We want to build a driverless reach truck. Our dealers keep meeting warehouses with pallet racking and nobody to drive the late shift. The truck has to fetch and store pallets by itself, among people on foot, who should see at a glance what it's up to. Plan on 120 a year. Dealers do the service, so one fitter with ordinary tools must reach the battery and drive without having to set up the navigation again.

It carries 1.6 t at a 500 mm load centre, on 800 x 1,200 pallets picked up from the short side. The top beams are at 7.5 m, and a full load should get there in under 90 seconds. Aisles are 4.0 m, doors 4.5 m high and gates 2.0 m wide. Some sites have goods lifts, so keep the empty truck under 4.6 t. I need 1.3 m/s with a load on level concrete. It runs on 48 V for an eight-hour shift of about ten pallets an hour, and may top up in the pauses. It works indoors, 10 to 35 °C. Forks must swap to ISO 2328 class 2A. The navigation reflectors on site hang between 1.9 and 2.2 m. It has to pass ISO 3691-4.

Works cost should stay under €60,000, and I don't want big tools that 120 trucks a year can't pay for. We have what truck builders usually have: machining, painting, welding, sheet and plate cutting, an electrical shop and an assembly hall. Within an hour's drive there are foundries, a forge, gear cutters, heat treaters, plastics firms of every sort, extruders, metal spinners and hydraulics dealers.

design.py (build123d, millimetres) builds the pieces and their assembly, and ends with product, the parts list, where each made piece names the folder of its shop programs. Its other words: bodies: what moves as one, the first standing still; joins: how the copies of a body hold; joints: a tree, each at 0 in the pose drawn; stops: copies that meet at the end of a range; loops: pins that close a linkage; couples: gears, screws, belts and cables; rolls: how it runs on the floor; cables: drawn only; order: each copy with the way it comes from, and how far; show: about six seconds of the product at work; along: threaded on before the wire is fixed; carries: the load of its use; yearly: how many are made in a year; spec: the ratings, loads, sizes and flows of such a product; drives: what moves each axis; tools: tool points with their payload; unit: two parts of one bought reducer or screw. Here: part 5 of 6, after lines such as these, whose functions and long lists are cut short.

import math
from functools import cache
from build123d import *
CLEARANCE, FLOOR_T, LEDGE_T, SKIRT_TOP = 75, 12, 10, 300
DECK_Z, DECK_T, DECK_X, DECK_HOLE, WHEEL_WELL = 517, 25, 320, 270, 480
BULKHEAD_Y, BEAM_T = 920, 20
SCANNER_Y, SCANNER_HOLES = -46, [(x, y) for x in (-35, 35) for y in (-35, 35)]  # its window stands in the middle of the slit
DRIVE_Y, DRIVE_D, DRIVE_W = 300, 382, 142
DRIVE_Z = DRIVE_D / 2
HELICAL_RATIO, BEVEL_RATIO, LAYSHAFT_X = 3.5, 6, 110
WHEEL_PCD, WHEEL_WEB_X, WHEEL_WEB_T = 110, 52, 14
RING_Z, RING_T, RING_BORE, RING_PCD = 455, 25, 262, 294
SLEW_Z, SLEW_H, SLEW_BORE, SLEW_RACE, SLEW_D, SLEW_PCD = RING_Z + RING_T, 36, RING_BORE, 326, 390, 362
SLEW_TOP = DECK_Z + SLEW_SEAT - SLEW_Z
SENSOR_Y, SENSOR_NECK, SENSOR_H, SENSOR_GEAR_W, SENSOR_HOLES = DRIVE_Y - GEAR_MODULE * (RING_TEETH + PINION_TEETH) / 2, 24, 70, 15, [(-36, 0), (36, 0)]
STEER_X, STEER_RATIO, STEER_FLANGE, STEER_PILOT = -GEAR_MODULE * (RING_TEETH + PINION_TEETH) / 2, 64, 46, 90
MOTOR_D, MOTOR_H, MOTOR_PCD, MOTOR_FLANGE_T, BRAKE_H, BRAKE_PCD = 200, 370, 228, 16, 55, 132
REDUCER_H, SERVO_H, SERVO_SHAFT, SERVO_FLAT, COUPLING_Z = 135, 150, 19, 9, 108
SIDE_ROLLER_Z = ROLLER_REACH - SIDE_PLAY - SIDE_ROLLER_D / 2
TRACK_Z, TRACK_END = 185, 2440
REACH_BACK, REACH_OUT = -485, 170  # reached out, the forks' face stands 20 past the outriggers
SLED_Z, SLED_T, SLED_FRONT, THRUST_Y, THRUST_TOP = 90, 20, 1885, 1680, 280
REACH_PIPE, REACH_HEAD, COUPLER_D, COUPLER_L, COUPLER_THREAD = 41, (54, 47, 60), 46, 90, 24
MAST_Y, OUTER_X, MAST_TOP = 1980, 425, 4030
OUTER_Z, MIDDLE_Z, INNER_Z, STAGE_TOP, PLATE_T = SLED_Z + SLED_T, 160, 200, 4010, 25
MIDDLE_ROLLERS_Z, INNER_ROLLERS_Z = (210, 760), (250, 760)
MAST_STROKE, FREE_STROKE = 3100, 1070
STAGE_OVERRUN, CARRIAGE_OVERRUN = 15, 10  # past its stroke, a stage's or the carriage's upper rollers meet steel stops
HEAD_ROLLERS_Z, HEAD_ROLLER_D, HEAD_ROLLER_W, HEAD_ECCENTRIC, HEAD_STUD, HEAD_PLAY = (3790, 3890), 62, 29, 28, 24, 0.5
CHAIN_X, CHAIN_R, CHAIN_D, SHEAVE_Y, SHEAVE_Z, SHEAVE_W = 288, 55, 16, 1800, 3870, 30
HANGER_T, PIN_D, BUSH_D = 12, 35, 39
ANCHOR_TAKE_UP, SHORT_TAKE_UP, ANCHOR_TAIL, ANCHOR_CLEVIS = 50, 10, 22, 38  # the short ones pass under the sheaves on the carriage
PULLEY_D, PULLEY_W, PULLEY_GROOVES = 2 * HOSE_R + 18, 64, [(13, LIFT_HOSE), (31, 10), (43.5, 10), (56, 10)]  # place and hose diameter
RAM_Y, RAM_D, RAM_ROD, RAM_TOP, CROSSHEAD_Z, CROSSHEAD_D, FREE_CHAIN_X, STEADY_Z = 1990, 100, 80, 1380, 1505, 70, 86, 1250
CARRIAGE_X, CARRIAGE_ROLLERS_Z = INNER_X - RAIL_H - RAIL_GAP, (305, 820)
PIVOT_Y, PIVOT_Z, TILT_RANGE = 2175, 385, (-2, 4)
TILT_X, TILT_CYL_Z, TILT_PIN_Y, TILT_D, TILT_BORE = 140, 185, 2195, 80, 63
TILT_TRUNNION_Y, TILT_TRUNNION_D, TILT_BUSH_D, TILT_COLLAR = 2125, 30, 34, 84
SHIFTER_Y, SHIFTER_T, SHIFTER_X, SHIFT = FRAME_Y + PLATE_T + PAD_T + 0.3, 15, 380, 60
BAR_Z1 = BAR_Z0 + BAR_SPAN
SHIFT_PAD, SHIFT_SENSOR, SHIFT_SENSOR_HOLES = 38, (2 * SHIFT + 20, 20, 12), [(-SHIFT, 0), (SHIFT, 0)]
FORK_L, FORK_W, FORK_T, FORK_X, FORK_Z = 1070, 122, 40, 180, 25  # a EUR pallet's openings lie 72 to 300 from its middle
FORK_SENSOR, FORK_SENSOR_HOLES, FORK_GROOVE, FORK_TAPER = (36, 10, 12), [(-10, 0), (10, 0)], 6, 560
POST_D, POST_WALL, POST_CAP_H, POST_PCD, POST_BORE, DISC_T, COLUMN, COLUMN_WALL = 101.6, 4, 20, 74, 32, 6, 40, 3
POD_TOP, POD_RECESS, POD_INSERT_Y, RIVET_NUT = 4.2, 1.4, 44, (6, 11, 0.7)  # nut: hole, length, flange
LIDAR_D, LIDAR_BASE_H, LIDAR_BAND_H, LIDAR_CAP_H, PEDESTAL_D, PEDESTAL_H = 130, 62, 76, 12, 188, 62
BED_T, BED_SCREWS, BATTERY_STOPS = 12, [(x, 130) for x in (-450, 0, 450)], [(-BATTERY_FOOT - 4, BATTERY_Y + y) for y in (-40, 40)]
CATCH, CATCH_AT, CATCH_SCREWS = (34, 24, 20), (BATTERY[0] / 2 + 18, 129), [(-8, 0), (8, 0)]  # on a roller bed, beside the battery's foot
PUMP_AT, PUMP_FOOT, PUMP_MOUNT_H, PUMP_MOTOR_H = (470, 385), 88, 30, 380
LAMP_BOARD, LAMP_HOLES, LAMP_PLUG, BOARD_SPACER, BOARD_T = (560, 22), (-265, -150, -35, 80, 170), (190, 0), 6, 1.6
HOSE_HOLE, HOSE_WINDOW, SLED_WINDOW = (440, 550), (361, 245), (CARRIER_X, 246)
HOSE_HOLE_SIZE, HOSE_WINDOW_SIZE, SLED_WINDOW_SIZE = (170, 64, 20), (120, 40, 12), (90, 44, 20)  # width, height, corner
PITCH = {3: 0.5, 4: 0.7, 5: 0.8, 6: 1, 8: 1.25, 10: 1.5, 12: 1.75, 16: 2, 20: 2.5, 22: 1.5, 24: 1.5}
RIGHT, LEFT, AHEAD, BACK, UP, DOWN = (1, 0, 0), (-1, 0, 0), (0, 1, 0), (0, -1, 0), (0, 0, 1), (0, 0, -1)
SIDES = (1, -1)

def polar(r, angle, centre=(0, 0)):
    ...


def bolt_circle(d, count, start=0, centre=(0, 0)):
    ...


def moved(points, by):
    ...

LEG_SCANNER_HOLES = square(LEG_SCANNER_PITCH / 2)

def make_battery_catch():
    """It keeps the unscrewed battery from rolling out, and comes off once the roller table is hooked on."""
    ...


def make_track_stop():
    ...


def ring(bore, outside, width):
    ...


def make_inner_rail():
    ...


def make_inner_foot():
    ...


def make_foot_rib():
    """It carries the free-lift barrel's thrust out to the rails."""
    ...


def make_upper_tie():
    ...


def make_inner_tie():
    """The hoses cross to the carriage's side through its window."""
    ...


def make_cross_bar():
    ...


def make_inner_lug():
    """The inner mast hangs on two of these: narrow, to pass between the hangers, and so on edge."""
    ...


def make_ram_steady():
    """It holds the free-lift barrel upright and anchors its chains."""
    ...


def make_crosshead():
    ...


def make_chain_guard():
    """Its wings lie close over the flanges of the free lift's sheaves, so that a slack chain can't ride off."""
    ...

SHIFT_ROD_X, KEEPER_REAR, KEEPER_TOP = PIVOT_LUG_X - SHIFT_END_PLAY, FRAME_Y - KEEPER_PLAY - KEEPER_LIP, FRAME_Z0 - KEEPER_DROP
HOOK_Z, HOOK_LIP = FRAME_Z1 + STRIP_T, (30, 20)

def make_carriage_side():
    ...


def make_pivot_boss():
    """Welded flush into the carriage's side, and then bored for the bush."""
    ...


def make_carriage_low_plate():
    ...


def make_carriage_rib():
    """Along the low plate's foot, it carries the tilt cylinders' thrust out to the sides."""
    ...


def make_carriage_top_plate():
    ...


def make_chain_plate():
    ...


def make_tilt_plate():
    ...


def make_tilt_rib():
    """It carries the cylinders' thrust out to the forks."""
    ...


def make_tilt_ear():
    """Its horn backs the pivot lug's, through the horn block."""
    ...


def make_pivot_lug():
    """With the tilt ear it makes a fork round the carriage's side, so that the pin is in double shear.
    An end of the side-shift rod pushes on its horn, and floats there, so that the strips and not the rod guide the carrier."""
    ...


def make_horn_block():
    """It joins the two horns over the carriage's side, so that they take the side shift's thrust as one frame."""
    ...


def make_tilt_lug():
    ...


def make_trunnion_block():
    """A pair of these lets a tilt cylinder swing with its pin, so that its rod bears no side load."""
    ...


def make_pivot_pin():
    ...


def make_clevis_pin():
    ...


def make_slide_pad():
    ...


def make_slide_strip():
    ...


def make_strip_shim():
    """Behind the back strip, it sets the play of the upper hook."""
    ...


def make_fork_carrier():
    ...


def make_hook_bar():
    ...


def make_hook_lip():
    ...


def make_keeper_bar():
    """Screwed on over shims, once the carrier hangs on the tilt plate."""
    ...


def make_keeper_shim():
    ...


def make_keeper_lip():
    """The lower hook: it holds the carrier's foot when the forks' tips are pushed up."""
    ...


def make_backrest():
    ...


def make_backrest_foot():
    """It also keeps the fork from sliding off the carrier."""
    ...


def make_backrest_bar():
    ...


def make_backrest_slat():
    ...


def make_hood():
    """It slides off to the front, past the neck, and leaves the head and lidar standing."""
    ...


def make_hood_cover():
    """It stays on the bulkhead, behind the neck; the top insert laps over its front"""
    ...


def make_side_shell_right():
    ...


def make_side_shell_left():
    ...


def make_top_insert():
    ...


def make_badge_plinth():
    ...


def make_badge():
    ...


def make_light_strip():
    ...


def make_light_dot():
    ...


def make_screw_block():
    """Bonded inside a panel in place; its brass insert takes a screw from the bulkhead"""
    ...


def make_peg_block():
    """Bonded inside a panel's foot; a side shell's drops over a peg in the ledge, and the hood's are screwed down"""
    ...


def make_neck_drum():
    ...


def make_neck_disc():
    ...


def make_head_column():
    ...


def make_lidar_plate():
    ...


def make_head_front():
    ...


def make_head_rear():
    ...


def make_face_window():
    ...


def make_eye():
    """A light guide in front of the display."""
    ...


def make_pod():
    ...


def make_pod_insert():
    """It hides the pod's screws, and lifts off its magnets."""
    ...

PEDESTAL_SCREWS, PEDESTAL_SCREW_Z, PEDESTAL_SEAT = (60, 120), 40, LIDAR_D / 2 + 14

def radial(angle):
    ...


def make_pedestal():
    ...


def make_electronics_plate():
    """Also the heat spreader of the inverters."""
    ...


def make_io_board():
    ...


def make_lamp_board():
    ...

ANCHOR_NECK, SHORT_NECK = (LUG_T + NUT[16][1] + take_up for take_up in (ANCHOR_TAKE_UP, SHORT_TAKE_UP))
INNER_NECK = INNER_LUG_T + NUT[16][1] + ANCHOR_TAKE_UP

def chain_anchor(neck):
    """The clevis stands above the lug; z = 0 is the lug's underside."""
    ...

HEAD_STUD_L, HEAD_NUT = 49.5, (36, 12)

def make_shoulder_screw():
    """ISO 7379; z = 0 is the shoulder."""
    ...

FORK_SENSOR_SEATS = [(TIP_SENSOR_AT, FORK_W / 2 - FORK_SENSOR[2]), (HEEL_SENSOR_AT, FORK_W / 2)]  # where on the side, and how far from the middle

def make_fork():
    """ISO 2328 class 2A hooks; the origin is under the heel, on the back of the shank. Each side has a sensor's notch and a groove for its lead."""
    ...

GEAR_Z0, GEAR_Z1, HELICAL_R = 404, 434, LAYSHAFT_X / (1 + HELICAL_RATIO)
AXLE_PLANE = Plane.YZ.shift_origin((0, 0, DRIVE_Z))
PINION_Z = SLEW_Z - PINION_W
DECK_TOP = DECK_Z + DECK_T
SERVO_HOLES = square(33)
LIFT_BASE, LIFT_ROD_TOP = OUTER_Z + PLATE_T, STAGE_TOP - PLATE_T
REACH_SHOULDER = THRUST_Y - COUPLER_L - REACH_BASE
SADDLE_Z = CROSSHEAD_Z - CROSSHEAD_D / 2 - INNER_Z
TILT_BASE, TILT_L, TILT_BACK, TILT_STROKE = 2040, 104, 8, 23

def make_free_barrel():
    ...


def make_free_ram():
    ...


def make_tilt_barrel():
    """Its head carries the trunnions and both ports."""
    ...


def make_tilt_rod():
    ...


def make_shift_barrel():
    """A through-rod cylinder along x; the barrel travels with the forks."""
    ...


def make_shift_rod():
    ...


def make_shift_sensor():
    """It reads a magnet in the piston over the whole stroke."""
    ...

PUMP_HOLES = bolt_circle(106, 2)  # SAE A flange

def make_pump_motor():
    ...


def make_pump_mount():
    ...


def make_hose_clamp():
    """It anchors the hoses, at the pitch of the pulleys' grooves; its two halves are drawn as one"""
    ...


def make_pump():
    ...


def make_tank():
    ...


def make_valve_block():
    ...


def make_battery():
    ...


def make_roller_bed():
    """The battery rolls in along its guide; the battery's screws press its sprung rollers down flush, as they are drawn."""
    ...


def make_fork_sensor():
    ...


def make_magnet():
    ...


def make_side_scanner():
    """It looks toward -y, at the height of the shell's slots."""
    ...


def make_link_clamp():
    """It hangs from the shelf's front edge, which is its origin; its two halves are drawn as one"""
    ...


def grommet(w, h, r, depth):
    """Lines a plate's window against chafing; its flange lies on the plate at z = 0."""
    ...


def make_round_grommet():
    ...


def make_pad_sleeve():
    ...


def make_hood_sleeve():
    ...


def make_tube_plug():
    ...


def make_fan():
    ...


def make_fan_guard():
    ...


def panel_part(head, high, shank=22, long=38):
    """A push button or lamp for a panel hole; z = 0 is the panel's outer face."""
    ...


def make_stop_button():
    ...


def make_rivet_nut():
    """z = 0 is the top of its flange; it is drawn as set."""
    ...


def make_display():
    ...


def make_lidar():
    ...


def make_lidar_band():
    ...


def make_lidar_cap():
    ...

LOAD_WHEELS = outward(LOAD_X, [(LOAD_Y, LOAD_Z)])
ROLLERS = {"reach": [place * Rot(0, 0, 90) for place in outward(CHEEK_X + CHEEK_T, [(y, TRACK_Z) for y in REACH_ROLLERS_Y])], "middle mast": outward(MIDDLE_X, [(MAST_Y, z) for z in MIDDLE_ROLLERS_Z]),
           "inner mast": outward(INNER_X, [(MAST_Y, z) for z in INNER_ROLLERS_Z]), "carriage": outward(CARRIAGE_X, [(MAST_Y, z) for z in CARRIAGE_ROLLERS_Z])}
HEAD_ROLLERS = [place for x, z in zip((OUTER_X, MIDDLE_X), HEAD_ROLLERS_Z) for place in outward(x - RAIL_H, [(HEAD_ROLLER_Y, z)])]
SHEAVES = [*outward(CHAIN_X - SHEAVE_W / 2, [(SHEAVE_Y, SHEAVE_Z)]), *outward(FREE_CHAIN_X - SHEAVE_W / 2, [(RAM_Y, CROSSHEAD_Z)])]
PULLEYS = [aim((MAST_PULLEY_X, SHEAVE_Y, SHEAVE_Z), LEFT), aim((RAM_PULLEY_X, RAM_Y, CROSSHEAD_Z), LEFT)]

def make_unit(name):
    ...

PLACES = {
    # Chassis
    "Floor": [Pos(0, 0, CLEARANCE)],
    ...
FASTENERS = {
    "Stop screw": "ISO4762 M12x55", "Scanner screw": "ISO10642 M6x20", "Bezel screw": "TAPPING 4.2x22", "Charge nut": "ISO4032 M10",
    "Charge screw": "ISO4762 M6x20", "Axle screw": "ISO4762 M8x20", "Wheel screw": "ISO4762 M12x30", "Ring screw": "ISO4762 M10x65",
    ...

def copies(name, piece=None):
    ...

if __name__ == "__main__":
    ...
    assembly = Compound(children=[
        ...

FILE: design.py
        *copies("Chain anchor", chain_anchor(INNER_NECK)),  # Chain anchor
        *copies("Short anchor", chain_anchor(SHORT_NECK)),  # Short anchor
        *copies("Hose clamp", make_hose_clamp()),  # Hose clamp
        *copies("Clamp screw"),  # Clamp screw
        *copies("Anchor nut"),  # Anchor nut
        *copies("Anchor lock nut"),  # Anchor lock nut
        *copies("Inner rail", make_inner_rail()),  # Inner rail
        *copies("Inner foot", make_inner_foot()),  # Inner foot
        *copies("Foot rib", make_foot_rib()),  # Foot rib
        *copies("Inner tie", make_inner_tie()),  # Inner tie
        *copies("Upper tie", make_upper_tie()),  # Upper tie
        *copies("Cross bar", make_cross_bar()),  # Cross bar
        *copies("Inner lug", make_inner_lug()),  # Inner lug
        *copies("Ram steady", make_ram_steady()),  # Ram steady
        *copies("Free barrel", make_free_barrel()),  # Free barrel
        *copies("Free ram", make_free_ram()),  # Free ram
        *copies("Ram base screw"),  # Ram base screw

        *copies("Crosshead", make_crosshead()),  # Crosshead
        *copies("Crosshead screw"),  # Crosshead screw
        *copies("Chain guard", make_chain_guard()),  # Chain guard
        *copies("Chain guard screw"),  # Chain guard screw
        *copies("Carriage stop", make_track_stop()),  # Carriage stop
        *copies("Carriage stop screw"),  # Carriage stop screw
        *copies("Carriage side", make_carriage_side()),  # Carriage side
        *copies("Carriage low plate", make_carriage_low_plate()),  # Carriage low plate
        *copies("Carriage rib", make_carriage_rib()),  # Carriage rib
        *copies("Carriage top plate", make_carriage_top_plate()),  # Carriage top plate
        *copies("Chain plate", make_chain_plate()),  # Chain plate
        *copies("Tilt barrel", make_tilt_barrel()),  # Tilt barrel
        *copies("Tilt rod", make_tilt_rod()),  # Tilt rod
        *copies("Trunnion block", make_trunnion_block()),  # Trunnion block
        *copies("Trunnion bush", ring(TILT_TRUNNION_D, TILT_BUSH_D + 0.04, PLATE_T)),  # Trunnion bush
        *copies("Tilt screw"),  # Tilt screw
        *copies("Tilt plate", make_tilt_plate()),  # Tilt plate
        *copies("Tilt ear", make_tilt_ear()),  # Tilt ear
        *copies("Pivot lug", make_pivot_lug()),  # Pivot lug
        *copies("Horn block", make_horn_block()),  # Horn block
        *copies("Tilt rib", make_tilt_rib()),  # Tilt rib
        *copies("Tilt lug", make_tilt_lug()),  # Tilt lug
        *copies("Pivot boss", make_pivot_boss()),  # Pivot boss
        *copies("Pivot bush", ring(PIN_D, BUSH_D + 0.06, PLATE_T)),  # Pivot bush
        *copies("Pivot pin", make_pivot_pin()),  # Pivot pin
        *copies("Clevis pin", make_clevis_pin()),  # Clevis pin
        *copies("Slide pad", make_slide_pad()),  # Slide pad
        *copies("Pad sleeve", make_pad_sleeve()),  # Pad sleeve
        *copies("Pad screw"),  # Pad screw
        *copies("Slide strip", make_slide_strip()),  # Slide strip
        *copies("Strip shim", make_strip_shim()),  # Strip shim
        *copies("Strip screw"),  # Strip screw
        *copies("Fork carrier", make_fork_carrier()),  # Fork carrier
        *copies("Hook bar", make_hook_bar()),  # Hook bar
        *copies("Hook lip", make_hook_lip()),  # Hook lip
        *copies("Keeper bar", make_keeper_bar()),  # Keeper bar
        *copies("Keeper lip", make_keeper_lip()),  # Keeper lip
        *copies("Keeper shim", make_keeper_shim()),  # Keeper shim
        *copies("Keeper screw"),  # Keeper screw
        *copies("Shift barrel", make_shift_barrel()),  # Shift barrel
        *copies("Shift rod", make_shift_rod()),  # Shift rod
        *copies("Shift sensor", make_shift_sensor()),  # Shift sensor
        *copies("Shift sensor screw"),  # Shift sensor screw
        *copies("Shift foot screw"),  # Shift foot screw
        *copies("Shift rod screw", make_shoulder_screw()),  # Shift rod screw
        *copies("Fork", make_fork()),  # Fork
        *copies("Fork lock"),  # Fork lock
        *copies("Fork sensor", make_fork_sensor()),  # Fork sensor
        *copies("Fork sensor screw"),  # Fork sensor screw
        *copies("Backrest", make_backrest()),  # Backrest
        *copies("Backrest foot", make_backrest_foot()),  # Backrest foot
        *copies("Backrest bar", make_backrest_bar()),  # Backrest bar
        *copies("Backrest slat", make_backrest_slat()),  # Backrest slat
        *copies("Tube plug", make_tube_plug()),  # Tube plug
        *copies("Backrest screw"),  # Backrest screw
        *copies("Roller bed", make_roller_bed()),  # Roller bed
        *copies("Bed screw"),  # Bed screw
        *copies("Battery stop"),  # Battery stop
        *copies("Battery", make_battery()),  # Battery
        *copies("Battery screw"),  # Battery screw
        *copies("Battery catch", make_battery_catch()),  # Battery catch
        *copies("Catch screw"),  # Catch screw
        *copies("Pump mount", make_pump_mount()),  # Pump mount
        *copies("Pump motor", make_pump_motor()),  # Pump motor
        *copies("Pump foot screw"),  # Pump foot screw
        *copies("Pump", make_pump()),  # Pump
        *copies("Pump screw"),  # Pump screw
        *copies("Oil tank", make_tank()),  # Oil tank
        *copies("Tank screw"),  # Tank screw
        *copies("Valve block", make_valve_block()),  # Valve block
        *copies("Valve screw"),  # Valve screw
        *copies("Electronics plate", make_electronics_plate()),  # Electronics plate
        *copies("Plate screw"),  # Plate screw
        *copies("Inverter", make_unit("Inverter")),  # Inverter
        *copies("Steer driver", make_unit("Steer driver")),  # Steer driver
        *copies("Converter", make_unit("Converter")),  # Converter
        *copies("Contactor", make_unit("Contactor")),  # Contactor
        *copies("Precharge resistor", make_unit("Precharge resistor")),  # Precharge resistor
        *copies("Main fuse", make_unit("Main fuse")),  # Main fuse
        *copies("Steer fuse", make_unit("Steer fuse")),  # Steer fuse
        *copies("Control fuse", make_unit("Control fuse")),  # Control fuse
        *copies("Panel screw"),  # Panel screw
        *copies("IO board", make_io_board()),  # IO board
        *copies("Board spacer", ring(3.2, 6, BOARD_SPACER)),  # Board spacer
        *copies("Board screw"),  # Board screw
        *copies("Computer", make_unit("Computer")),  # Computer
        *copies("Safety controller", make_unit("Safety controller")),  # Safety controller
        *copies("Radio", make_unit("Radio")),  # Radio
        *copies("Shelf screw"),  # Shelf screw
        *copies("Sounder", make_unit("Sounder")),  # Sounder
        *copies("Sounder screw"),  # Sounder screw
        *copies("Fan", make_fan()),  # Fan
        *copies("Fan guard", make_fan_guard()),  # Fan guard
        *copies("Fan screw"),  # Fan screw
        *copies("Ledge grommet", grommet(*HOSE_HOLE_SIZE, LEDGE_T)),  # Ledge grommet
        *copies("Beam grommet", grommet(*HOSE_WINDOW_SIZE, BEAM_T)),  # Beam grommet
        *copies("Sled grommet", grommet(*SLED_WINDOW_SIZE, SLED_T)),  # Sled grommet
        *copies("Round grommet", make_round_grommet()),  # Round grommet
        *copies("Side scanner", make_side_scanner()),  # Side scanner
        *copies("Side scanner screw"),  # Side scanner screw
        *copies("Link clamp", make_link_clamp()),  # Link clamp
        *copies("Link clamp screw"),  # Link clamp screw
        *copies("Manifold", make_unit("Manifold")),  # Manifold
        *copies("Selector valve", make_unit("Selector valve")),  # Selector valve
        *copies("Fork camera", make_unit("Fork camera")),  # Fork camera
        *copies("Fork hub", make_unit("Fork hub")),  # Fork hub
        *copies("Mast switch", make_unit("Mast switch")),  # Mast switch
        *copies("Inclinometer", make_unit("Inclinometer")),  # Inclinometer
        *copies("Draw wire encoder", make_unit("Draw wire encoder")),  # Draw wire encoder
        *copies("Unit screw"),  # Unit screw
        *copies("Hood", make_hood()),  # Hood
        *copies("Hood cover", make_hood_cover()),  # Hood cover
        *copies("Side shell right", make_side_shell_right()),  # Side shell right
        *copies("Side shell left", make_side_shell_left()),  # Side shell left
        *copies("Top insert", make_top_insert()),  # Top insert
        *copies("Badge plinth", make_badge_plinth()),  # Badge plinth
        *copies("Badge", make_badge()),  # Badge
        *copies("Light strip", make_light_strip()),  # Light strip
        *copies("Light dot", make_light_dot()),  # Light dot
        *copies("Lamp board", make_lamp_board()),  # Lamp board
        *copies("Screw block", make_screw_block()),  # Screw block
        *copies("Shell insert"),  # Shell insert
        *copies("Shell screw"),  # Shell screw
        *copies("Peg block", make_peg_block()),  # Peg block
        *copies("Peg"),  # Peg
        *copies("Hood sleeve", make_hood_sleeve()),  # Hood sleeve
        *copies("Hood screw"),  # Hood screw
        *copies("Stop button", make_stop_button()),  # Stop button
        *copies("Push button", panel_part(30, 10)),  # Push button
        *copies("Key switch", panel_part(30, 8)),  # Key switch
        *copies("Pendant socket", panel_part(30, 14)),  # Pendant socket
        *copies("Button nut", ring(22, 30, 6)),  # Button nut
        *copies("Pilot lamp", panel_part(12, 3, 8, 24)),  # Pilot lamp
        *copies("Pilot nut", ring(8, 13, 4)),  # Pilot nut
        *copies("Neck disc", make_neck_disc()),  # Neck disc
        *copies("Neck drum", make_neck_drum()),  # Neck drum
        *copies("Neck dowel"),  # Neck dowel
        *copies("Head pin"),  # Head pin
        *copies("Head column", make_head_column()),  # Head column
        *copies("Lidar plate", make_lidar_plate()),  # Lidar plate
        *copies("Neck screw"),  # Neck screw
        *copies("Head front", make_head_front()),  # Head front
        *copies("Head rear", make_head_rear()),  # Head rear
        *copies("Rivet nut", make_rivet_nut()),  # Rivet nut
        *copies("Face window", make_face_window()),  # Face window
        *copies("Eye", make_eye()),  # Eye
        *copies("Face camera", panel_part(16, 3, 16, 20)),  # Face camera
        *copies("Display", make_display()),  # Display
        *copies("Display screw"),  # Display screw
        *copies("Pod", make_pod()),  # Pod
        *copies("Pod screw"),  # Pod screw
        *copies("Pod magnet", make_magnet()),  # Pod magnet
        *copies("Pod insert", make_pod_insert()),  # Pod insert
        *copies("Lidar", make_lidar()),  # Lidar
        *copies("Lidar band", make_lidar_band()),  # Lidar band
        *copies("Lidar cap", make_lidar_cap()),  # Lidar cap
        *copies("Lidar screw"),  # Lidar screw
        *copies("Pedestal", make_pedestal()),  # Pedestal
        *copies("Pedestal screw"),  # Pedestal screw
    ])


# ================================================================ Pieces
S355, S235, C45, ALLOY = "structural steel S355", "mild steel S235", "steel C45", "alloy steel 42CrMo4"
DARK, GREY, WHITE, CYAN, ZINC, BLACKENED = "#37373a paint", "#424147 paint", "#eceef4 paint", "#6fd6e8 plastic", "zinc steel", "blackened steel"
GEARBOX = "helical and bevel wheel gearbox 21:1 with tapered roller bearings and lip seals"
TRACTION = "induction traction motor 48 V 6.5 kW, 38 N m, 95 N m peak, with temperature sensor"
BRAKE_UNIT = "spring-applied electromagnetic brake 24 V 60 N m, with release screws for towing"
SLEWING = "sealed four-point slewing bearing 262 x 390 x 40"
REDUCER = "planetary reducer 64:1, frame 115"
STEERING = "servo motor 48 V 0.75 kW, 2.4 N m, 7.2 N m peak, with absolute encoder"
ROLLER = "sealed combined mast bearing 60 x 147.5 x 30, its side roller adjustable by 1.5 on an eccentric"
FOLLOWER = "sealed cam follower NUKRE 62 with eccentric collar"
STEER_ENCODER = "safe absolute multi-turn encoder 24 V, two channels, with a measuring gear of module 4 and 18 teeth"
SHEAVE_BEARING = "sealed double-row cylindrical roller sheave bearing NNF 5007, 35 x 62 x 36"
REACH_UNIT = "double-acting hydraulic cylinder 55/32 x 655, both ports in its head"
LIFT_UNIT = "hydraulic lift cylinder, ram 56 x 3100, with hose-burst valve"
FREE_UNIT = "hydraulic free-lift cylinder, ram 80 x 1070, with hose-burst valve"
TILT_UNIT = "double-acting hydraulic cylinder 63/36 x 23 on trunnions, with a bushed rod eye and load-holding valve"
SHIFT_UNIT = "through-rod hydraulic cylinder 50/25 x 120, stainless barrel, magnet in the piston"
CHARGE_UNIT = "two-pole charging contact plate 48 V 150 A"
LIDAR_UNIT = "navigation lidar 24 V 12 W, 360 degrees"


def made(folder, material, finish):
    return {"folder": folder, "material": material, "finish": finish}


def bought(name, finish, grams, **more):
    return {"bought": name, "finish": finish, "grams": grams, **more}


def tapped(d, points, z0, z1, plane=Plane.XY, male=False):
    return [{"male": male, "d": d, "pitch": PITCH[d], "from": list(plane.from_local_coords((x, y, z0))), "to": list(plane.from_local_coords((x, y, z1)))} for x, y in points]


PIECES = {
    "Floor": made("floor", S235, DARK),
    "Leg sole": made("leg_sole", S235, DARK),
    "Web": made("web", S355, DARK),
    "Cross beam": made("cross_beam", S355, DARK),
    "Leg inner": made("leg_inner", S355, DARK),
    "Leg outer": made("leg_outer", S355, DARK),
    "Leg outer left": made("leg_outer_left", S355, DARK),
    "Skirt": made("skirt", S235, DARK),
    "Ledge": made("ledge", S235, DARK),
    "Leg top": made("leg_top", S355, DARK),
    "Wheel hood": made("wheel_hood", S235, DARK),
    "Track": made("track", S355, DARK),
    "Partition": made("partition", S235, DARK),
    "Deck": made("deck", S355, DARK),
    "Bulkhead": made("bulkhead", S235, DARK),
    "Shelf": made("shelf", S235, DARK),
    "Hoop": made("hoop", S235, DARK),
    "Neck post": made("neck_post", S235, DARK),
    "Post cap": made("post_cap", S235, DARK),
    "Track stop": made("track_stop", S355, DARK),
    "Contact edge": bought("pressure-sensitive safety edge, two-channel, made to length", "black rubber", 2900, material="rubber EPDM"),
    "Scanner": bought("safety laser scanner 24 V 7 W", "black plastic", 1100, threads=tapped(6, SCANNER_HOLES, 0, 14)),
    "Scanner shelf": made("scanner_shelf", S355, DARK),
    "Leg scanner": bought("compact safety laser scanner 24 V 6 W, 5 m field", "black plastic", 800, threads=tapped(5, LEG_SCANNER_HOLES, 0, 12)),
    "Scanner bezel": made("scanner_bezel", "PC-ABS", "#55555a paint"),
    "Charge block": bought(CHARGE_UNIT, "black plastic", 450),
    "Charge pad": bought(CHARGE_UNIT, "copper", 290, threads=tapped(10, [(0, 0)], -12, -44, male=True)),
    "Load wheel": bought("polyurethane load wheel 267 x 114 on an iron hub", "#a8322c plastic", 17000),
    "Wheel bearing outer": bought("sealed ball bearing 6210-2RS", "steel", 280),
    "Wheel bearing inner": bought("sealed ball bearing 6210-2RS", "steel", 180),
    "Bearing spacer": made("bearing_spacer", S235, ZINC),
    "Wheel spacer": made("wheel_spacer", S235, ZINC),
    "Wheel washer": made("wheel_washer", S235, ZINC),
    "Load axle": made("load_axle", C45, BLACKENED),
    "Gearbox": bought(GEARBOX, "black paint", 42000, threads=[*tapped(10, bolt_circle(RING_PCD, 8, 22.5), RING_Z, RING_Z - 20), *tapped(10, bolt_circle(MOTOR_PCD, 6, 30), SLEW_Z, SLEW_Z - 22)]),
    "Gearbox input": bought(GEARBOX, "steel", 700),
    "Layshaft": bought(GEARBOX, "steel", 5200),
    "Wheel hub": bought(GEARBOX, "steel", 8200, threads=tapped(12, bolt_circle(WHEEL_PCD, 6), WHEEL_WEB_X, 72, AXLE_PLANE)),
    "Drive wheel": bought("polyurethane drive wheel 382 x 142 on a steel rim", "#a8322c plastic", 27000),
    "Ring gear": made("ring_gear", ALLOY, BLACKENED),
    "Slew inner ring": bought(SLEWING, "steel", 8000),
    "Slew outer ring": bought(SLEWING, "steel", 9500, threads=tapped(10, bolt_circle(SLEW_PCD, 8, 22.5), SLEW_TOP, 4)),
    "Traction motor": bought(TRACTION, "#9aa0a6 paint", 34000, threads=tapped(8, bolt_circle(BRAKE_PCD, 3, 60), MOTOR_H, MOTOR_H - 20)),
    "Traction rotor": bought(TRACTION, "steel", 19000),
    "Brake": bought(BRAKE_UNIT, "black paint", 4600, threads=tapped(4, bolt_circle(72, 2, 90), BRAKE_H, BRAKE_H - 12)),
    "Brake disc": bought(BRAKE_UNIT, "steel", 600),
    "Traction encoder": bought("safety shaft encoder 24 V, 1024 lines, two separate quadrature outputs", "aluminium", 220),
    "Steer reducer": bought(REDUCER, "aluminium", 4800, threads=tapped(5, SERVO_HOLES, REDUCER_H, REDUCER_H - 14)),
    "Reducer output": bought(REDUCER, "steel", 2000, threads=tapped(12, [(0, 0)], PINION_Z - DECK_TOP + 0.5, PINION_Z - DECK_TOP + 28)),
    "Reducer sun": bought(REDUCER, "steel", 220, threads=tapped(5, [(0, COUPLING_Z)], 15, SERVO_FLAT, Plane.XZ)),
    "Steer motor": bought(STEERING, "black paint", 2100),
    "Steer rotor": bought(STEERING, "steel", 800),
    "Key": bought("parallel key DIN 6885 A 10 x 8 x 45", "steel", 27),
    "Pinion": made("pinion", "case-hardening steel 16MnCr5", BLACKENED),
    "Pinion washer": made("pinion_washer", C45, BLACKENED),
    "Steer sensor": bought(STEER_ENCODER, "aluminium", 520),
    "Sensor gear": bought(STEER_ENCODER, "steel", 480),
    "Cheek": made("cheek", S355, GREY),
    "Sled floor": made("sled_floor", S355, GREY),
    "Thrust plate": made("thrust_plate", S355, GREY),
    "Roller stub": made("roller_stub", S355, GREY),
    "Roller race": bought(ROLLER, "steel", 840),
    "Roller": bought(ROLLER, "steel", 2500),
    "Side roller": bought(ROLLER, "steel", 60),
    "Reach barrel": bought(REACH_UNIT, "black paint", 11500),
    "Reach rod": bought(REACH_UNIT, "chrome", 6400, threads=tapped(20, [(0, 0)], REACH_SHOULDER, REACH_SHOULDER + COUPLER_THREAD, male=True)),
    "Rod coupler": bought("self-aligning rod coupler M20, 2 mm and 5 degrees of float, 40 kN", ZINC, 950,
                          threads=[*tapped(20, [(0, 0)], -COUPLER_L, COUPLER_THREAD + 4 - COUPLER_L), *tapped(20, [(0, 0)], 0, SLED_T + 28, male=True)]),
    "Energy chain": bought("energy chain 75 x 26, bend radius 75, 24 links, with its moving end bracket", "black plastic", 1100, material="PA6-GF30"),
    "Chain end": bought("fixed end bracket with strain relief for energy chain 75 x 26", "black plastic", 90, material="PA6-GF30"),
    "Outer rail": made("outer_rail", S355, GREY),
    "Mast foot": made("mast_foot", S355, GREY),
    "Tie cheek": made("tie_cheek", S355, GREY),
    "Tie beam": made("tie_beam", S355, GREY),
    "Cheek pad": made("cheek_pad", S355, GREY),
    "Cap cheek": made("cap_cheek", S355, GREY),
    "Cap beam": made("cap_beam", S355, GREY),
    "Cylinder clamp": made("cylinder_clamp", S355, GREY),
    "Outer lug": made("outer_lug", S355, GREY),
    "Trunnion": made("trunnion", S355, GREY),
    "Boss cap": made("boss_cap", S235, GREY),
    "Lift barrel": bought(LIFT_UNIT, GREY, 59000, threads=tapped(12, [(0, 0)], 0, 24)),
    "Lift rod": bought(LIFT_UNIT, BLACKENED, 48000, threads=tapped(16, [(0, 0)], LIFT_ROD_TOP - LIFT_BASE, LIFT_ROD_TOP - LIFT_BASE - 36)),
    "Head bracket": made("head_bracket", S355, GREY),
    "Head roller stud": bought(FOLLOWER, "steel", 400, threads=tapped(HEAD_STUD, [(0, 0)], PLATE_T - 1, HEAD_STUD_L, male=True)),
    "Head roller": bought(FOLLOWER, "steel", 420),
    "Head roller nut": bought("thin self-locking hexagon nut M24 x 1.5", ZINC, 60, threads=tapped(HEAD_STUD, [(0, 0)], 0, HEAD_NUT[1])),
    "Stage stop": made("stage_stop", S355, GREY),
    "Guide shim": made("guide_shim", S235, ZINC),
    "Guide pad": made("guide_pad", "acetal (POM)", "black plastic"),
    "Middle rail": made("middle_rail", S355, GREY),
    "Middle foot": made("middle_foot", S355, GREY),
    "Middle tie": made("middle_tie", S355, GREY),
    "Plate tie": made("plate_tie", S355, GREY),
    "Mast plate": made("mast_plate", "aluminium 6061-T6", "aluminium"),
    "Middle head": made("middle_head", S355, GREY),
    "Head rib": made("head_rib", S355, GREY),
    "Head gusset": made("head_gusset", S355, GREY),
    "Hanger": made("hanger", S355, GREY),
    "Rod sleeve": made("rod_sleeve", S355, GREY),
    "Rod guide": made("rod_guide", S355, GREY),
    "Sheave": made("sheave", C45, BLACKENED),
    "Sheave bearing outer": bought(SHEAVE_BEARING, "steel", 300),
    "Sheave bearing inner": bought(SHEAVE_BEARING, "steel", 180),
    "Hose pulley": made("hose_pulley", "acetal (POM)", "black plastic"),
    "Sheave pin": made("sheave_pin", ALLOY, BLACKENED),
    "Pulley pin": made("pulley_pin", ALLOY, BLACKENED),
    "Circlip": bought("circlip DIN 471 35 x 1.5", BLACKENED, 4, flexible=True, material="spring steel"),
    "Sensing anchor": bought("leaf chain anchor bolt M16 for BL544, with a two-channel load pin 24 V as slack-chain switch", ZINC, 380, threads=tapped(16, [(0, 0)], -ANCHOR_TAIL, ANCHOR_NECK, male=True)),
    "Chain anchor": bought("leaf chain anchor bolt M16 for BL544", ZINC, 320, threads=tapped(16, [(0, 0)], -ANCHOR_TAIL, INNER_NECK, male=True)),
    "Short anchor": bought("short leaf chain anchor bolt M16 for BL544", ZINC, 240, threads=tapped(16, [(0, 0)], -ANCHOR_TAIL, SHORT_NECK, male=True)),
    "Hose clamp": bought("split four-line hose clamp with rubber liner", "aluminium", 120),
    "Inner rail": made("inner_rail", S355, GREY),
    "Inner foot": made("inner_foot", S355, GREY),
    "Foot rib": made("foot_rib", S355, GREY),
    "Inner tie": made("inner_tie", S355, GREY),
    "Upper tie": made("upper_tie", S355, GREY),
    "Cross bar": made("cross_bar", S355, GREY),
    "Inner lug": made("inner_lug", S355, GREY),
    "Ram steady": made("ram_steady", S355, GREY),
    "Free barrel": bought(FREE_UNIT, GREY, 21000, threads=tapped(16, [(0, 0)], 0, 25)),
    "Free ram": bought(FREE_UNIT, "chrome", 27000, threads=tapped(16, [(0, 0)], SADDLE_Z, SADDLE_Z - 36)),
    "Crosshead": made("crosshead", ALLOY, BLACKENED),
    "Chain guard": made("chain_guard", S235, GREY),
    "Carriage stop": made("track_stop", S355, GREY),
    "Carriage side": made("carriage_side", S355, GREY),
    "Carriage low plate": made("carriage_low_plate", S355, GREY),
    "Carriage rib": made("carriage_rib", S355, GREY),
    "Carriage top plate": made("carriage_top_plate", S355, GREY),
    "Chain plate": made("chain_plate", S355, GREY),
    "Tilt barrel": bought(TILT_UNIT, "black paint", 3600),
    "Tilt rod": bought(TILT_UNIT, "chrome", 1600),
    "Trunnion block": made("trunnion_block", S355, GREY),
    "Trunnion bush": bought("wrapped PTFE-lined plain bush 30 x 34 x 25", "bronze", 38),
    "Tilt plate": made("tilt_plate", S355, GREY),
    "Tilt ear": made("tilt_ear", S355, GREY),
    "Pivot lug": made("pivot_lug", S355, GREY),
    "Horn block": made("horn_block", S355, GREY),
    "Tilt rib": made("tilt_rib", S355, GREY),
    "Tilt lug": made("tilt_lug", S355, GREY),
    "Pivot boss": made("pivot_boss", S355, GREY),
    "Pivot bush": bought("wrapped PTFE-lined plain bush 35 x 39 x 25", "bronze", 44),
    "Pivot pin": made("pivot_pin", ALLOY, BLACKENED),
    "Clevis pin": made("clevis_pin", ALLOY, BLACKENED),
    "Slide pad": made("slide_pad", "acetal (POM)", "white plastic"),
    "Pad sleeve": bought("flanged steel spacer sleeve 6.4 x 8 x 6", ZINC, 2),
    "Slide strip": made("slide_strip", "acetal (POM)", "white plastic"),
    "Strip shim": made("strip_shim", S235, ZINC),
    "Fork carrier": made("fork_carrier", S355, GREY),
    "Hook bar": made("hook_bar", S355, GREY),
    "Hook lip": made("hook_lip", S355, GREY),
    "Keeper bar": made("keeper_bar", S355, GREY),
    "Keeper lip": made("keeper_lip", S355, GREY),
    "Keeper shim": made("keeper_shim", S235, ZINC),
    "Shift barrel": bought(SHIFT_UNIT, "black paint", 2800, threads=tapped(4, SHIFT_SENSOR_HOLES, SHIFT_PAD, SHIFT_PAD - 10)),
    "Shift rod": bought(SHIFT_UNIT, "chrome", 2000, threads=[t for s in SIDES for t in tapped(10, [(0, 0)], s * SHIFT_ROD_X, s * (SHIFT_ROD_X - 22), Plane.YZ)]),
    "Shift sensor": bought("absolute magnetic stroke sensor 24 V, 128 range", "black plastic", 60),
    "Shift rod screw": bought("shoulder screw ISO 7379 12 x 30, M10", BLACKENED, 50, threads=tapped(10, [(0, 0)], 0, -16, male=True)),
    "Fork": bought("forged fork 1070 x 122 x 40, ISO 2328 class 2A, prepared for sensors", "#2e2e31 paint", 57000, material="alloy steel 42CrMo4",
                   threads=[*tapped(12, [(0, -SHIFTER_T / 2 - 2)], BAR_Z1 - FORK_Z + 28, BAR_Z1 - FORK_Z),
                            *(t for s in SIDES for at, out in FORK_SENSOR_SEATS for t in tapped(3, moved(FORK_SENSOR_HOLES, at), s * out, s * (out - 9), Plane.YZ))]),
    "Fork sensor": bought("miniature photoelectric distance sensor 24 V", "black plastic", 15),
    "Backrest": made("backrest", S355, GREY),
    "Backrest foot": made("backrest_foot", S355, GREY),
    "Backrest bar": made("backrest_bar", S235, GREY),
    "Backrest slat": made("backrest_slat", S235, GREY),
    "Tube plug": bought("ribbed end cap for tube 25 x 3", "black plastic", 3, material="HDPE"),
    "Roller bed": bought("battery roller bar with sprung rollers and notched side guide, 1296 long, tapped for a catch", "aluminium", 3900, threads=tapped(6, moved(CATCH_SCREWS, CATCH_AT), BED_T, 0)),
    "Battery catch": made("battery_catch", S235, ZINC),
    "Battery": bought("lithium iron phosphate traction battery 48 V 280 Ah in a steel tray, with protection BMS and thermistors", "#2f4f7f paint", 330000),
    "Pump mount": bought("anti-vibration mount 40 x 30, M10 stud and nut", "black plastic", 85, threads=[*tapped(10, [(0, 0)], 0, -LEDGE_T, male=True), *tapped(10, [(0, 0)], PUMP_MOUNT_H, PUMP_MOUNT_H - 13)]),
    "Pump motor": bought("induction pump motor 48 V 8.6 kW S3 with speed and temperature sensors", "#9aa0a6 paint", 46000, threads=tapped(10, PUMP_HOLES, PUMP_MOTOR_H, PUMP_MOTOR_H - 24)),
    "Pump": bought("gear pump 16 cm3, SAE A flange", "aluminium", 3400),
    "Oil tank": bought("oil tank 38 l with dip pipe, strainer, return filter and breather, filled with HLP 32", "#e4e0cf plastic", 35000),
    "Valve block": bought("valve block 24 V with CAN driver: proportional lift, lower, reach and auxiliary spools, main relief at 160 bar, lift relief at 125 bar", "aluminium", 8500),
    "Electronics plate": made("electronics_plate", "aluminium 6061-T6", "aluminium"),
    "Inverter": bought("AC motor controller 48 V 450 A with CAN, 24 V logic supply and two-channel safe torque off", "black plastic", 4100),
    "Steer driver": bought("servo driver 48 V 60 A with safe torque off", "black plastic", 900),
    "Converter": bought("isolated converter 48 V to 24 V 500 W, with remote on and current-limited outputs", "aluminium", 1100),
    "Contactor": bought("line contactor 400 A, coil 24 V, with mirror contact", "black plastic", 650),
    "Precharge resistor": bought("precharge resistor 10 ohm 100 W in a covered holder", "aluminium", 200),
    "Main fuse": bought("fuse 355 A in a covered holder", "#b04020 plastic", 220),
    "Steer fuse": bought("fuse 50 A in a covered holder", "#b04020 plastic", 180),
    "Control fuse": bought("fuse 16 A in a covered holder", "#b04020 plastic", 180),
    "IO board": made("io_board", "FR4", "green plastic"),
    "Board spacer": bought("nylon spacer 3.2 x 6 x 6", "white plastic", 0.2),
    "Computer": bought("fanless navigation computer 24 V 60 W with inertial sensor", "aluminium", 3200),
    "Safety controller": bought("modular two-channel safety controller 24 V with motion monitor, relay outputs and Ethernet switch", "#e0b400 plastic", 1400),
    "Sounder": bought("warning sounder 24 V 4 W", "black plastic", 180),
    "Radio": bought("wireless network client 24 V 6 W", "black plastic", 400),
    "Fan": bought("fan 24 V 6 W, 120 x 38", "black plastic", 260),
    "Fan guard": bought("wire finger guard 120", ZINC, 35),
    "Ledge grommet": bought("edge grommet for 10 mm plate, cut to length", "black rubber", 16, material="rubber EPDM"),
    "Beam grommet": bought("edge grommet for 20 mm plate, cut to length", "black rubber", 18, material="rubber EPDM"),
    "Sled grommet": bought("edge grommet for 20 mm plate, cut to length", "black rubber", 30, material="rubber EPDM"),
    "Round grommet": bought("cable grommet for a 24 mm hole", "black rubber", 3, material="rubber EPDM"),
    "Side scanner": bought("compact safety laser scanner 24 V 6 W, 5 m field, on a foot", "black plastic", 900),
    "Link clamp": bought("split two-line cable clamp 13 mm on a hanger", "black plastic", 60, material="PA6-GF30"),
    "Manifold": bought("lift manifold with flow control, two-channel pressure sensor and sensor sockets", "aluminium", 950),
    "Selector valve": bought("6/2 selector valve 24 V for tilt and side shift", "aluminium", 2100),
    "Fork camera": bought("3D pallet camera 24 V 10 W", "black plastic", 450),
    "Fork hub": bought("safe input and output module 24 V with Ethernet switch, IP67", "#e0b400 plastic", 480),
    "Mast switch": bought("inductive safety switch 24 V, two channels", "#e0b400 plastic", 130),
    "Inclinometer": bought("inclinometer 24 V, 0.05 degrees, CAN", "aluminium", 110),
    "Draw wire encoder": bought("two-channel safety draw-wire encoder 24 V, CAN", "aluminium", 480),
    "Hood": made("hood", "ABS", WHITE),
    "Hood cover": made("hood_cover", "ABS", WHITE),
    "Side shell right": made("side_shell_right", "ABS", WHITE),
    "Side shell left": made("side_shell_left", "ABS", WHITE),
    "Top insert": made("top_insert", "ABS", "#a4a8b4 paint"),
    "Badge plinth": made("badge_plinth", "ABS", WHITE),
    "Badge": made("badge", "ABS", "#c4c7cf paint"),
    "Light strip": made("light_strip", "acrylic", CYAN),
    "Light dot": made("light_dot", "acrylic", CYAN),
    "Lamp board": made("lamp_board", "FR4", "green plastic"),
    "Screw block": made("screw_block", "ABS", "white plastic"),
    "Peg block": made("peg_block", "ABS", "white plastic"),
    "Stop button": bought("emergency stop button 22 mm, two NC contacts", "#d02030 plastic", 90, threads=tapped(22, [(0, 0)], 0, -20, male=True)),
    "Push button": bought("push button 22 mm 24 V", "#4a4a50 plastic", 35, threads=tapped(22, [(0, 0)], 0, -20, male=True)),
    "Key switch": bought("key switch 22 mm 24 V", "#3a3a40 plastic", 60, threads=tapped(22, [(0, 0)], 0, -20, male=True)),
    "Pendant socket": bought("panel socket 22 mm, 12 poles, with cap, for a service pendant with enabling switch and stop button", "#3a3a40 plastic", 45, threads=tapped(22, [(0, 0)], 0, -20, male=True)),
    "Button nut": bought("ring nut M22 x 1.5", "black plastic", 3, threads=tapped(22, [(0, 0)], 0, 6)),
    "Pilot lamp": bought("LED pilot lamp 8 mm 24 V", "#6a7078 plastic", 6, threads=tapped(8, [(0, 0)], 0, -18, male=True)),
    "Pilot nut": bought("ring nut M8", "black plastic", 1, threads=tapped(8, [(0, 0)], 0, 4)),
    "Neck disc": made("neck_disc", S235, DARK),
    "Neck drum": made("neck_drum", S235, DARK),
    "Head column": made("head_column", S235, DARK),
    "Lidar plate": made("lidar_plate", S235, DARK),
    "Head front": made("head_front", "PC-ABS", DARK),
    "Head rear": made("head_rear", "PC-ABS", DARK),
    "Rivet nut": bought("knurled blind rivet nut M4", ZINC, 1.5, threads=tapped(4, [(0, 0)], 0, -RIVET_NUT[1])),
    "Face window": made("face_window", "acrylic", "#353c4c plastic"),
    "Eye": made("eye", "acrylic", CYAN),
    "Face camera": bought("camera module 16 mm, 5 V", "#808890 plastic", 12),
    "Display": bought("LCD module 12 inch 24 V 8 W", "black plastic", 620),
    "Pod": made("pod", "PC-ABS", WHITE),
    "Pod magnet": {"bought": "MAGNET 10x3"},
    "Pod insert": made("pod_insert", S235, "#4a4a4e paint"),
    "Lidar": bought(LIDAR_UNIT, "#55585e paint", 1500, threads=[t for a in PEDESTAL_SCREWS for t in tapped(4, [(0, PEDESTAL_SCREW_Z - DISC_T)], LIDAR_D / 2, LIDAR_D / 2 - 12, radial(a))]),
    "Lidar band": bought(LIDAR_UNIT, CYAN, 600),
    "Lidar cap": bought(LIDAR_UNIT, "#4d6878 paint", 200),
    "Pedestal": made("pedestal", "PA12", "#55585e paint"),
    "Hood sleeve": bought("flanged steel spacer sleeve 6.4 x 8 x 40", ZINC, 7),
    **{name: {"bought": standard} for name, standard in FASTENERS.items()},
}


def named(*items):
    """Copies by name: "Web" is every web, "Web-1" one of them, "Roller:5-8" a run."""
    names = []
    for item in items:
        piece, _, run = item.partition(":")
        first, last = map(int, run.split("-")) if run else (1, len(PLACES.get(piece, ())))
        names += [f"{piece}-{k}" for k in range(first, last + 1)] or [item]
    return names


def joined(kind, a, b):
    """Each copy of a to its copy of b; where one has more, they share the other's in turn."""
    many, few = sorted((named(a), named(b)), key=len, reverse=True)
    return [[name, few[k * len(few) // len(many)], kind] for k, name in enumerate(many)]


def all_joined(kind, pairs):
    return [join for a, others in pairs.items() for b in others for join in joined(kind, a, b)]


# Fillet welds by MIG, in jigs
WELDS = {
    "Floor": ["Leg sole", "Web", "Cross beam", "Leg inner", "Leg outer", "Leg outer left", "Skirt"], "Cross beam": ["Web", "Leg inner"],
    "Leg sole": ["Leg inner"], "Leg outer": ["Leg sole-1", "Skirt", "Leg top-1", "Wheel hood-1"], "Leg outer left": ["Leg sole-2", "Skirt", "Leg top-2", "Wheel hood-2"],
    "Ledge": ["Skirt", "Web", "Cross beam", "Leg outer", "Leg outer left", "Leg top", "Partition", "Bulkhead"], "Leg inner": ["Leg top", "Wheel hood", "Track", "Scanner shelf"],
    "Shelf": ["Partition", "Bulkhead", "Neck post"], "Post cap": ["Neck post"], "Hoop": ["Ledge", "Bulkhead"],
    "Cheek": ["Sled floor", "Thrust plate", "Roller stub:1-4"], "Sled floor": ["Thrust plate"],
    "Outer rail": ["Mast foot", "Cheek pad:1-2", "Cheek pad:3-4", "Cheek pad:5-6", "Cylinder clamp", "Trunnion", "Head bracket:1-2"],
    "Tie cheek": ["Cheek pad:1-4", "Tie beam"], "Tie beam-1": ["Outer lug"], "Cap cheek": ["Cheek pad:5-6", "Cap beam"],
    "Middle rail": ["Middle foot", "Middle head", "Middle tie-1", "Middle tie-2", "Plate tie", "Roller stub:5-8", "Head gusset", "Head bracket:3-4"],
    "Middle head": ["Hanger", "Rod sleeve", "Head rib", "Head gusset"], "Rod sleeve": ["Rod guide"],
    "Inner rail": ["Inner foot", "Inner tie", "Upper tie", "Cross bar-1", "Cross bar-2", "Cross bar-3", "Inner lug", "Roller stub:9-12"], "Inner foot": ["Inner tie", "Foot rib"], "Ram steady": ["Upper tie"],
    "Carriage side": ["Carriage low plate", "Carriage rib", "Carriage top plate", "Chain plate", "Pivot boss", "Roller stub:13-16"], "Chain plate": ["Carriage low plate"], "Carriage rib": ["Carriage low plate"],
    "Tilt plate": ["Tilt ear", "Pivot lug", "Tilt rib", "Tilt lug"], "Horn block": ["Tilt ear", "Pivot lug"], "Fork carrier": ["Hook bar"], "Hook bar": ["Hook lip"], "Keeper bar": ["Keeper lip"],
    "Backrest": ["Backrest foot", "Backrest bar", "Backrest slat"], "Backrest bar": ["Backrest slat"],
    "Neck disc": ["Neck drum", "Head column"], "Head column": ["Lidar plate"],
}
PRESSED = {"Roller stub": ["Roller race"], "Load wheel": ["Wheel bearing outer"], "Sheave": ["Sheave bearing outer"], "Pivot boss": ["Pivot bush"], "Ledge": ["Peg", "Battery stop", "Ledge grommet", "Round grommet-1"],
           "Bulkhead": ["Round grommet-3"], "Post cap": ["Neck dowel"], "Neck disc": ["Head pin"], "Screw block": ["Shell insert"], "Head front": ["Rivet nut:1-4"], "Head rear": ["Rivet nut:5-8"],
           "Backrest": ["Tube plug"], "Cross beam": ["Beam grommet", "Round grommet-2"], "Thrust plate": ["Sled grommet"], "Leg top": ["Round grommet:4-5"], "Trunnion block": ["Trunnion bush"]}
BONDED = {"Floor": ["Contact edge"], "Leg sole": ["Contact edge"], "Hood": ["Top insert", "Badge plinth", "Light strip", "Light dot", "Screw block:5-6", "Peg block:1-2"], "Badge plinth": ["Badge"],
          "Side shell right": ["Screw block:1-2", "Peg block-3"], "Side shell left": ["Screw block:3-4", "Peg block-4"], "Hood cover": ["Screw block:7-8"],
          "Face window": ["Head front", "Eye", "Face camera"], "Pod": ["Pod magnet"]}


def stage_guides(first):
    """What a stage carries at its head, on both rails, to guide and stop the next."""
    return [*(f"{piece}:{first}-{first + 1}" for piece in ("Head bracket", "Head roller stud", "Head roller nut", "Stage stop", "Guide shim", "Guide pad")),
            *(f"{piece}:{2 * first - 1}-{2 * first + 2}" for piece in ("Stage stop screw", "Guide pad screw"))]


BODIES = {
    "chassis": named("Floor"),
    "swivel": named("Gearbox", "Ring gear", "Slew inner ring", "Ring screw", "Traction motor", "Motor screw", "Brake", "Brake screw", "Traction encoder", "Encoder screw"),
    "drive wheel": named("Wheel hub", "Drive wheel", "Wheel screw"),
    "layshaft": named("Layshaft"),
    "traction rotor": named("Traction rotor", "Gearbox input", "Brake disc"),
    "steer pinion": named("Reducer output", "Key", "Pinion", "Pinion washer", "Pinion screw"),
    "steer rotor": named("Steer rotor", "Reducer sun", "Coupling screw"),
    "sensor gear": named("Sensor gear"),
    "load wheel right": named("Load wheel-1", "Wheel bearing outer:1-2"),
    "load wheel left": named("Load wheel-2", "Wheel bearing outer:3-4"),
    "reach": named("Cheek", "Sled floor", "Thrust plate", "Sled grommet", "Roller stub:1-4", "Roller race:1-4", "Reach rod", "Rod coupler", "Rod nut", "Outer rail", "Mast foot", "Tie cheek", "Tie beam", "Cheek pad", "Cap cheek", "Cap beam",
                   "Cylinder clamp", "Outer lug", "Trunnion", "Boss cap", "Boss screw", "Foot screw", "Lift barrel", "Barrel screw", "Ear screw", "Sensing anchor:1-2", "Anchor nut:1-2", "Anchor lock nut:1-2",
                   *stage_guides(1),
                   "Draw wire encoder-2", "Unit screw:5-8", "Manifold", "Unit screw:13-16", "Hose clamp-1", "Clamp screw:1-2", "Mast switch", "Unit screw:29-32", "Energy chain", "Energy chain screw:1-2"),
    "middle mast": named("Middle rail", "Middle foot", "Middle tie", "Plate tie", "Mast plate", "Mast plate screw", "Middle head", "Hanger", "Rod sleeve", "Rod guide", "Roller stub:5-8", "Roller race:5-8", "Lift rod", "Rod screw", "Sheave pin", "Pulley pin",
                         "Pin screw:1-4", "Sheave bearing inner:1-2", "Circlip-1", "Head rib", "Head gusset", *stage_guides(3)),
    "inner mast": named("Inner rail", "Inner foot", "Foot rib", "Inner tie", "Upper tie", "Cross bar", "Inner lug", "Ram steady", "Roller stub:9-12", "Roller race:9-12", "Free barrel", "Ram base screw",
                        "Carriage stop", "Carriage stop screw", "Chain anchor", "Sensing anchor:3-4", "Anchor nut:3-6", "Anchor lock nut:3-6", "Draw wire encoder-3", "Unit screw:9-12", "Hose clamp:2-3", "Clamp screw:3-6"),
    "ram": named("Free ram", "Crosshead", "Crosshead screw", "Chain guard", "Chain guard screw", "Sheave bearing inner:3-4", "Circlip:2-3"),
    "carriage": named("Carriage side", "Carriage low plate", "Carriage rib", "Carriage top plate", "Chain plate", "Roller stub:13-16", "Roller race:13-16", "Trunnion block", "Trunnion bush", "Tilt screw", "Pivot boss", "Pivot bush",
                      "Short anchor", "Anchor nut:7-8", "Anchor lock nut:7-8", "Selector valve", "Fork camera", "Fork hub", "Unit screw:17-28", "Hose clamp-4", "Clamp screw:7-8"),
    "tilt barrel": named("Tilt barrel"),
    "tilt rod": named("Tilt rod", "Clevis pin", "Circlip:4-5"),

    "tilt frame": named("Tilt plate", "Tilt ear", "Pivot lug", "Horn block", "Tilt rib", "Tilt lug", "Pivot pin", "Pin screw:5-8", "Inclinometer", "Unit screw:33-36",
                        "Slide pad", "Pad sleeve", "Pad screw", "Slide strip", "Strip shim", "Strip screw", "Shift rod", "Shift rod screw"),
    "shifter": named("Fork carrier", "Hook bar", "Hook lip", "Keeper bar", "Keeper lip", "Keeper shim", "Keeper screw", "Shift barrel", "Shift sensor", "Shift sensor screw", "Shift foot screw", "Fork", "Fork lock", "Fork sensor", "Fork sensor screw",
                     "Backrest", "Backrest foot", "Backrest bar", "Backrest slat", "Tube plug", "Backrest screw"),
    **{f"roller {k}": [f"Roller-{k}"] for k in range(1, 17)},
    **{f"side roller {k}": [f"Side roller-{k}"] for k in range(1, 17)},
    **{f"head roller {k}": [f"Head roller-{k}"] for k in range(1, 5)},
    **{f"sheave {k}": [f"Sheave-{k}", f"Sheave bearing outer-{k}"] for k in range(1, 5)},
    **{f"hose pulley {k}": [f"Hose pulley-{k}"] for k in (1, 2)},
}


def hinge(name, on_body, moves, at, axis, **more):
    return {"name": name, "type": "hinge", "on": on_body, "moves": moves, "at": list(at), "axis": axis, **more}


def slide(name, on_body, moves, at, axis, low, high):
    return {"name": name, "type": "slide", "on": on_body, "moves": moves, "at": at, "axis": axis, "range": [low, high]}


def idler(name, on_body, place):
    return hinge(name, on_body, name, place.position, RIGHT)


JOINTS = [
    hinge("steer", "chassis", "swivel", (0, DRIVE_Y, SLEW_Z), UP, range=[-90, 90]),
    hinge("traction", "swivel", "drive wheel", (0, DRIVE_Y, DRIVE_Z), RIGHT),
    hinge("layshaft", "swivel", "layshaft", (LAYSHAFT_X, DRIVE_Y, GEAR_Z0), UP),
    hinge("traction rotor", "swivel", "traction rotor", (0, DRIVE_Y, SLEW_Z), UP),
    hinge("steer pinion", "chassis", "steer pinion", (STEER_X, DRIVE_Y, SLEW_Z), UP),
    hinge("steer rotor", "chassis", "steer rotor", (STEER_X, DRIVE_Y, DECK_TOP + REDUCER_H), UP),
    hinge("sensor gear", "chassis", "sensor gear", (0, SENSOR_Y, DECK_Z), UP),
    *[idler(f"load wheel {side}", "chassis", place) for side, place in zip(("right", "left"), LOAD_WHEELS)],
    slide("reach", "chassis", "reach", (0, MAST_Y, TRACK_Z), AHEAD, REACH_BACK, REACH_OUT),
    slide("mast lift", "reach", "middle mast", (0, MAST_Y, MIDDLE_ROLLERS_Z[1]), UP, 0, MAST_STROKE),
    slide("inner stage", "middle mast", "inner mast", (0, MAST_Y, INNER_ROLLERS_Z[1]), UP, 0, MAST_STROKE + STAGE_OVERRUN),
    slide("free lift", "inner mast", "ram", (0, RAM_Y, RAM_TOP), UP, 0, FREE_STROKE),
    slide("carriage", "inner mast", "carriage", (0, MAST_Y, CARRIAGE_ROLLERS_Z[1]), UP, 0, 2 * FREE_STROKE + CARRIAGE_OVERRUN),
    hinge("fork tilt", "carriage", "tilt frame", (0, PIVOT_Y, PIVOT_Z), RIGHT, range=list(TILT_RANGE)),
    hinge("tilt barrel", "carriage", "tilt barrel", (TILT_X, TILT_TRUNNION_Y, TILT_CYL_Z), RIGHT, range=[-1, 2]),
    slide("tilt rod", "tilt barrel", "tilt rod", (TILT_X, TILT_PIN_Y, TILT_CYL_Z), AHEAD, -TILT_BACK, TILT_STROKE - TILT_BACK),
    slide("side shift", "tilt frame", "shifter", (0, SHIFTER_Y, HOOK_Z), RIGHT, -SHIFT, SHIFT),
    *[idler(f"roller {4 * g + k + 1}", body, place * Pos(0, 0, 30)) for g, (body, places) in enumerate(ROLLERS.items()) for k, place in enumerate(places)],
    *[hinge(f"side roller {4 * g + k + 1}", body, f"side roller {4 * g + k + 1}", (place * Pos(0, 0, SIDE_ROLLER_Z)).position, UP if body == "reach" else AHEAD)
      for g, (body, places) in enumerate(ROLLERS.items()) for k, place in enumerate(places)],
    *[idler(f"head roller {k + 1}", "reach" if k < 2 else "middle mast", place * Pos(0, 0, -HEAD_ROLLER_W / 2)) for k, place in enumerate(HEAD_ROLLERS)],
    *[idler(f"sheave {k + 1}", "middle mast" if k < 2 else "ram", place * Pos(0, 0, SHEAVE_W / 2)) for k, place in enumerate(SHEAVES)],
    *[idler(f"hose pulley {k + 1}", ("middle mast", "ram")[k], place * Pos(0, 0, PULLEY_W / 2)) for k, place in enumerate(PULLEYS)],
]


# ================================================================ Order of assembly
# Every screw in steel or iron goes in with medium thread locker; races, gears and slides are greased.
def put(way, travel, *items):
    """One step for each copy, from that way."""
    return [{"put": [name], "from": way, "travel": travel} for name in named(*items)]


def unit(way, travel, *items):
    """One step for copies that go in together."""
    return [{"put": named(*items), "from": way, "travel": travel}]


def axial(travel, *items, way=1):
    """Each copy along its own axis: screws, nuts, stubs, caps."""
    steps = {}
    for name in named(*items):
        piece, _, k = name.rpartition("-")
        axis = tuple(round(way * v, 6) + 0.0 for v in Plane(PLACES[piece][int(k) - 1]).z_dir)
        steps.setdefault((piece, axis), []).append(name)
    return [{"put": names, "from": axis, "travel": travel} for (_, axis), names in steps.items()]


def singly(travel, *items):
    """As axial, one after the other, where room is tight."""
    return [step for name in named(*items) for step in axial(travel, name)]


def round_about(path, *items):
    return [{"put": [name], "path": path} for name in named(*items)]


def group(name, way, travel, *steps):
    return [{"group": name, "steps": [s for run in steps for s in run]}, {"put": ["@" + name], "from": way, "travel": travel}]


def rollers(first):
    return [step for k in range(first, first + 4) for step in unit((1 if (k - first) < 2 else -1, 0, 0), 60, f"Roller race-{k}", f"Roller-{k}", f"Side roller-{k}")]


def sheave(k, way, travel):
    return group(f"sheave {k}", way, travel, put(UP, 50, f"Sheave-{k}"), unit(RIGHT, 50, f"Sheave bearing outer-{k}", f"Sheave bearing inner-{k}"))


def anchors(first, last):
    bolts = named("Sensing anchor:1-2", "Chain anchor", "Sensing anchor:3-4", "Short anchor")
    return [*(step for k in range(first, last + 1) for step in group(f"anchor {k}", UP, 80, put(UP, 50, bolts[k - 1]), put(DOWN, 80, f"Anchor lock nut-{k}"))), *singly(30, f"Anchor nut:{first}-{last}")]


def close_stage(first):
    """Once the next stage is in: the stops with their pads, and the head rollers."""
    steps = []
    for k, inside in ((first, LEFT), (first + 1, RIGHT)):
        screws = f"{2 * k - 1}-{2 * k}"
        steps += group(f"stage stop {k}", UP, 100, put(UP, 50, f"Stage stop-{k}"), axial(30, f"Guide shim-{k}", f"Guide pad-{k}", f"Guide pad screw:{screws}"))
        steps += [*axial(50, f"Stage stop screw:{screws}"), *unit(inside, 70, f"Head roller stud-{k}", f"Head roller-{k}"), *axial(30, f"Head roller nut-{k}")]
    return steps


def tilt_cylinder(k, inside, outside):
    blocks = [group(f"trunnion block {n}", way, 40, put(UP, 50, f"Trunnion block-{n}"), put(way, 40, f"Trunnion bush-{n}")) for n, way in ((k, inside), (k + 2, outside))]
    return group(f"tilt cylinder {k}", AHEAD, 120, unit(UP, 50, f"Tilt barrel-{k}", f"Tilt rod-{k}"), *blocks)


def load_wheel(k, way):
    a, b, back = 2 * k - 1, 2 * k, (-way[0], 0, 0)
    return group(f"load wheel {k}", DOWN, 320, put(UP, 50, f"Load wheel-{k}"), unit(back, 60, f"Wheel bearing outer-{b}", f"Wheel bearing inner-{b}"), put(way, 130, f"Bearing spacer-{k}"),
                 unit(way, 60, f"Wheel bearing outer-{a}", f"Wheel bearing inner-{a}"), put(way, 30, f"Wheel washer-{k}"), put(back, 30, f"Wheel spacer-{k}"))


CHASSIS_STEPS = [
    *put(UP, 100, "Floor", "Leg sole"), *put(UP, 500, "Cross beam", "Web", "Leg inner", "Skirt", "Leg outer", "Leg outer left"), *put(LEFT, 100, "Track-1"), *put(RIGHT, 100, "Track-2"),
    *put(UP, 400, "Ledge", "Leg top"), *[{"put": [name], "from": (0, *polar(1, 50)), "travel": 300} for name in named("Wheel hood")],
    *put(AHEAD, 120, "Scanner shelf"), *put(UP, 400, "Partition", "Bulkhead"), *put(UP, 600, "Shelf"), *put(UP, 100, "Neck post", "Post cap"), *put(BACK, 100, "Hoop"),
    *put(BACK, 600, "Deck"), *axial(60, "Deck screw"), *put(UP, 60, "Chain end"), *axial(30, "Energy chain screw:3-4"),
    *round_about([(0, HOSE_HOLE[1] - BULKHEAD_Y - BEAM_T / 2, 0), (0, 0, 150), (300, 0, 0)], "Beam grommet"), *axial(30, "Ledge grommet", "Round grommet"),
    *put(BACK, 200, "Scanner"), *axial(30, "Scanner screw"), *put(BACK, 300, "Contact edge"), *put(BACK, 60, "Scanner bezel"), *singly(330, "Bezel screw"),
    *group("charging plate", LEFT, 60, unit(UP, 50, "Charge block", "Charge pad"), axial(40, "Charge nut")), *axial(30, "Charge screw"),
    *load_wheel(1, RIGHT), *load_wheel(2, LEFT), *axial(260, "Load axle"), *axial(30, "Axle screw"), *put(AHEAD, 120, "Leg scanner"), *axial(30, "Leg scanner screw"),
]
DRIVE_STEPS = [
    *group("drive unit", DOWN, 520, unit(UP, 50, "Gearbox", "Gearbox input", "Layshaft", "Wheel hub"), put(LEFT, 260, "Drive wheel"), axial(130, "Wheel screw"), put(UP, 60, "Ring gear"),
           unit(UP, 60, "Slew inner ring", "Slew outer ring"), axial(80, "Ring screw")),
    *axial(60, "Slew screw"), *unit(UP, 160, "Traction motor", "Traction rotor"), *singly(430, "Motor screw"), *unit(UP, 90, "Brake", "Brake disc"), *axial(80, "Brake screw"), *put(UP, 40, "Traction encoder"), *axial(20, "Encoder screw"),
    *group("steering drive", UP, 120, unit(UP, 50, "Steer reducer", "Reducer output", "Reducer sun"), axial(20, "Key"), unit(UP, 60, "Steer motor", "Steer rotor"), axial(30, "Servo screw"), axial(50, "Coupling screw")),
    *axial(40, "Reducer screw"), *put(DOWN, 450, "Pinion", "Pinion washer", "Pinion screw"), *unit(BACK, 100, "Steer sensor", "Sensor gear"), *axial(30, "Steer sensor screw"),
]
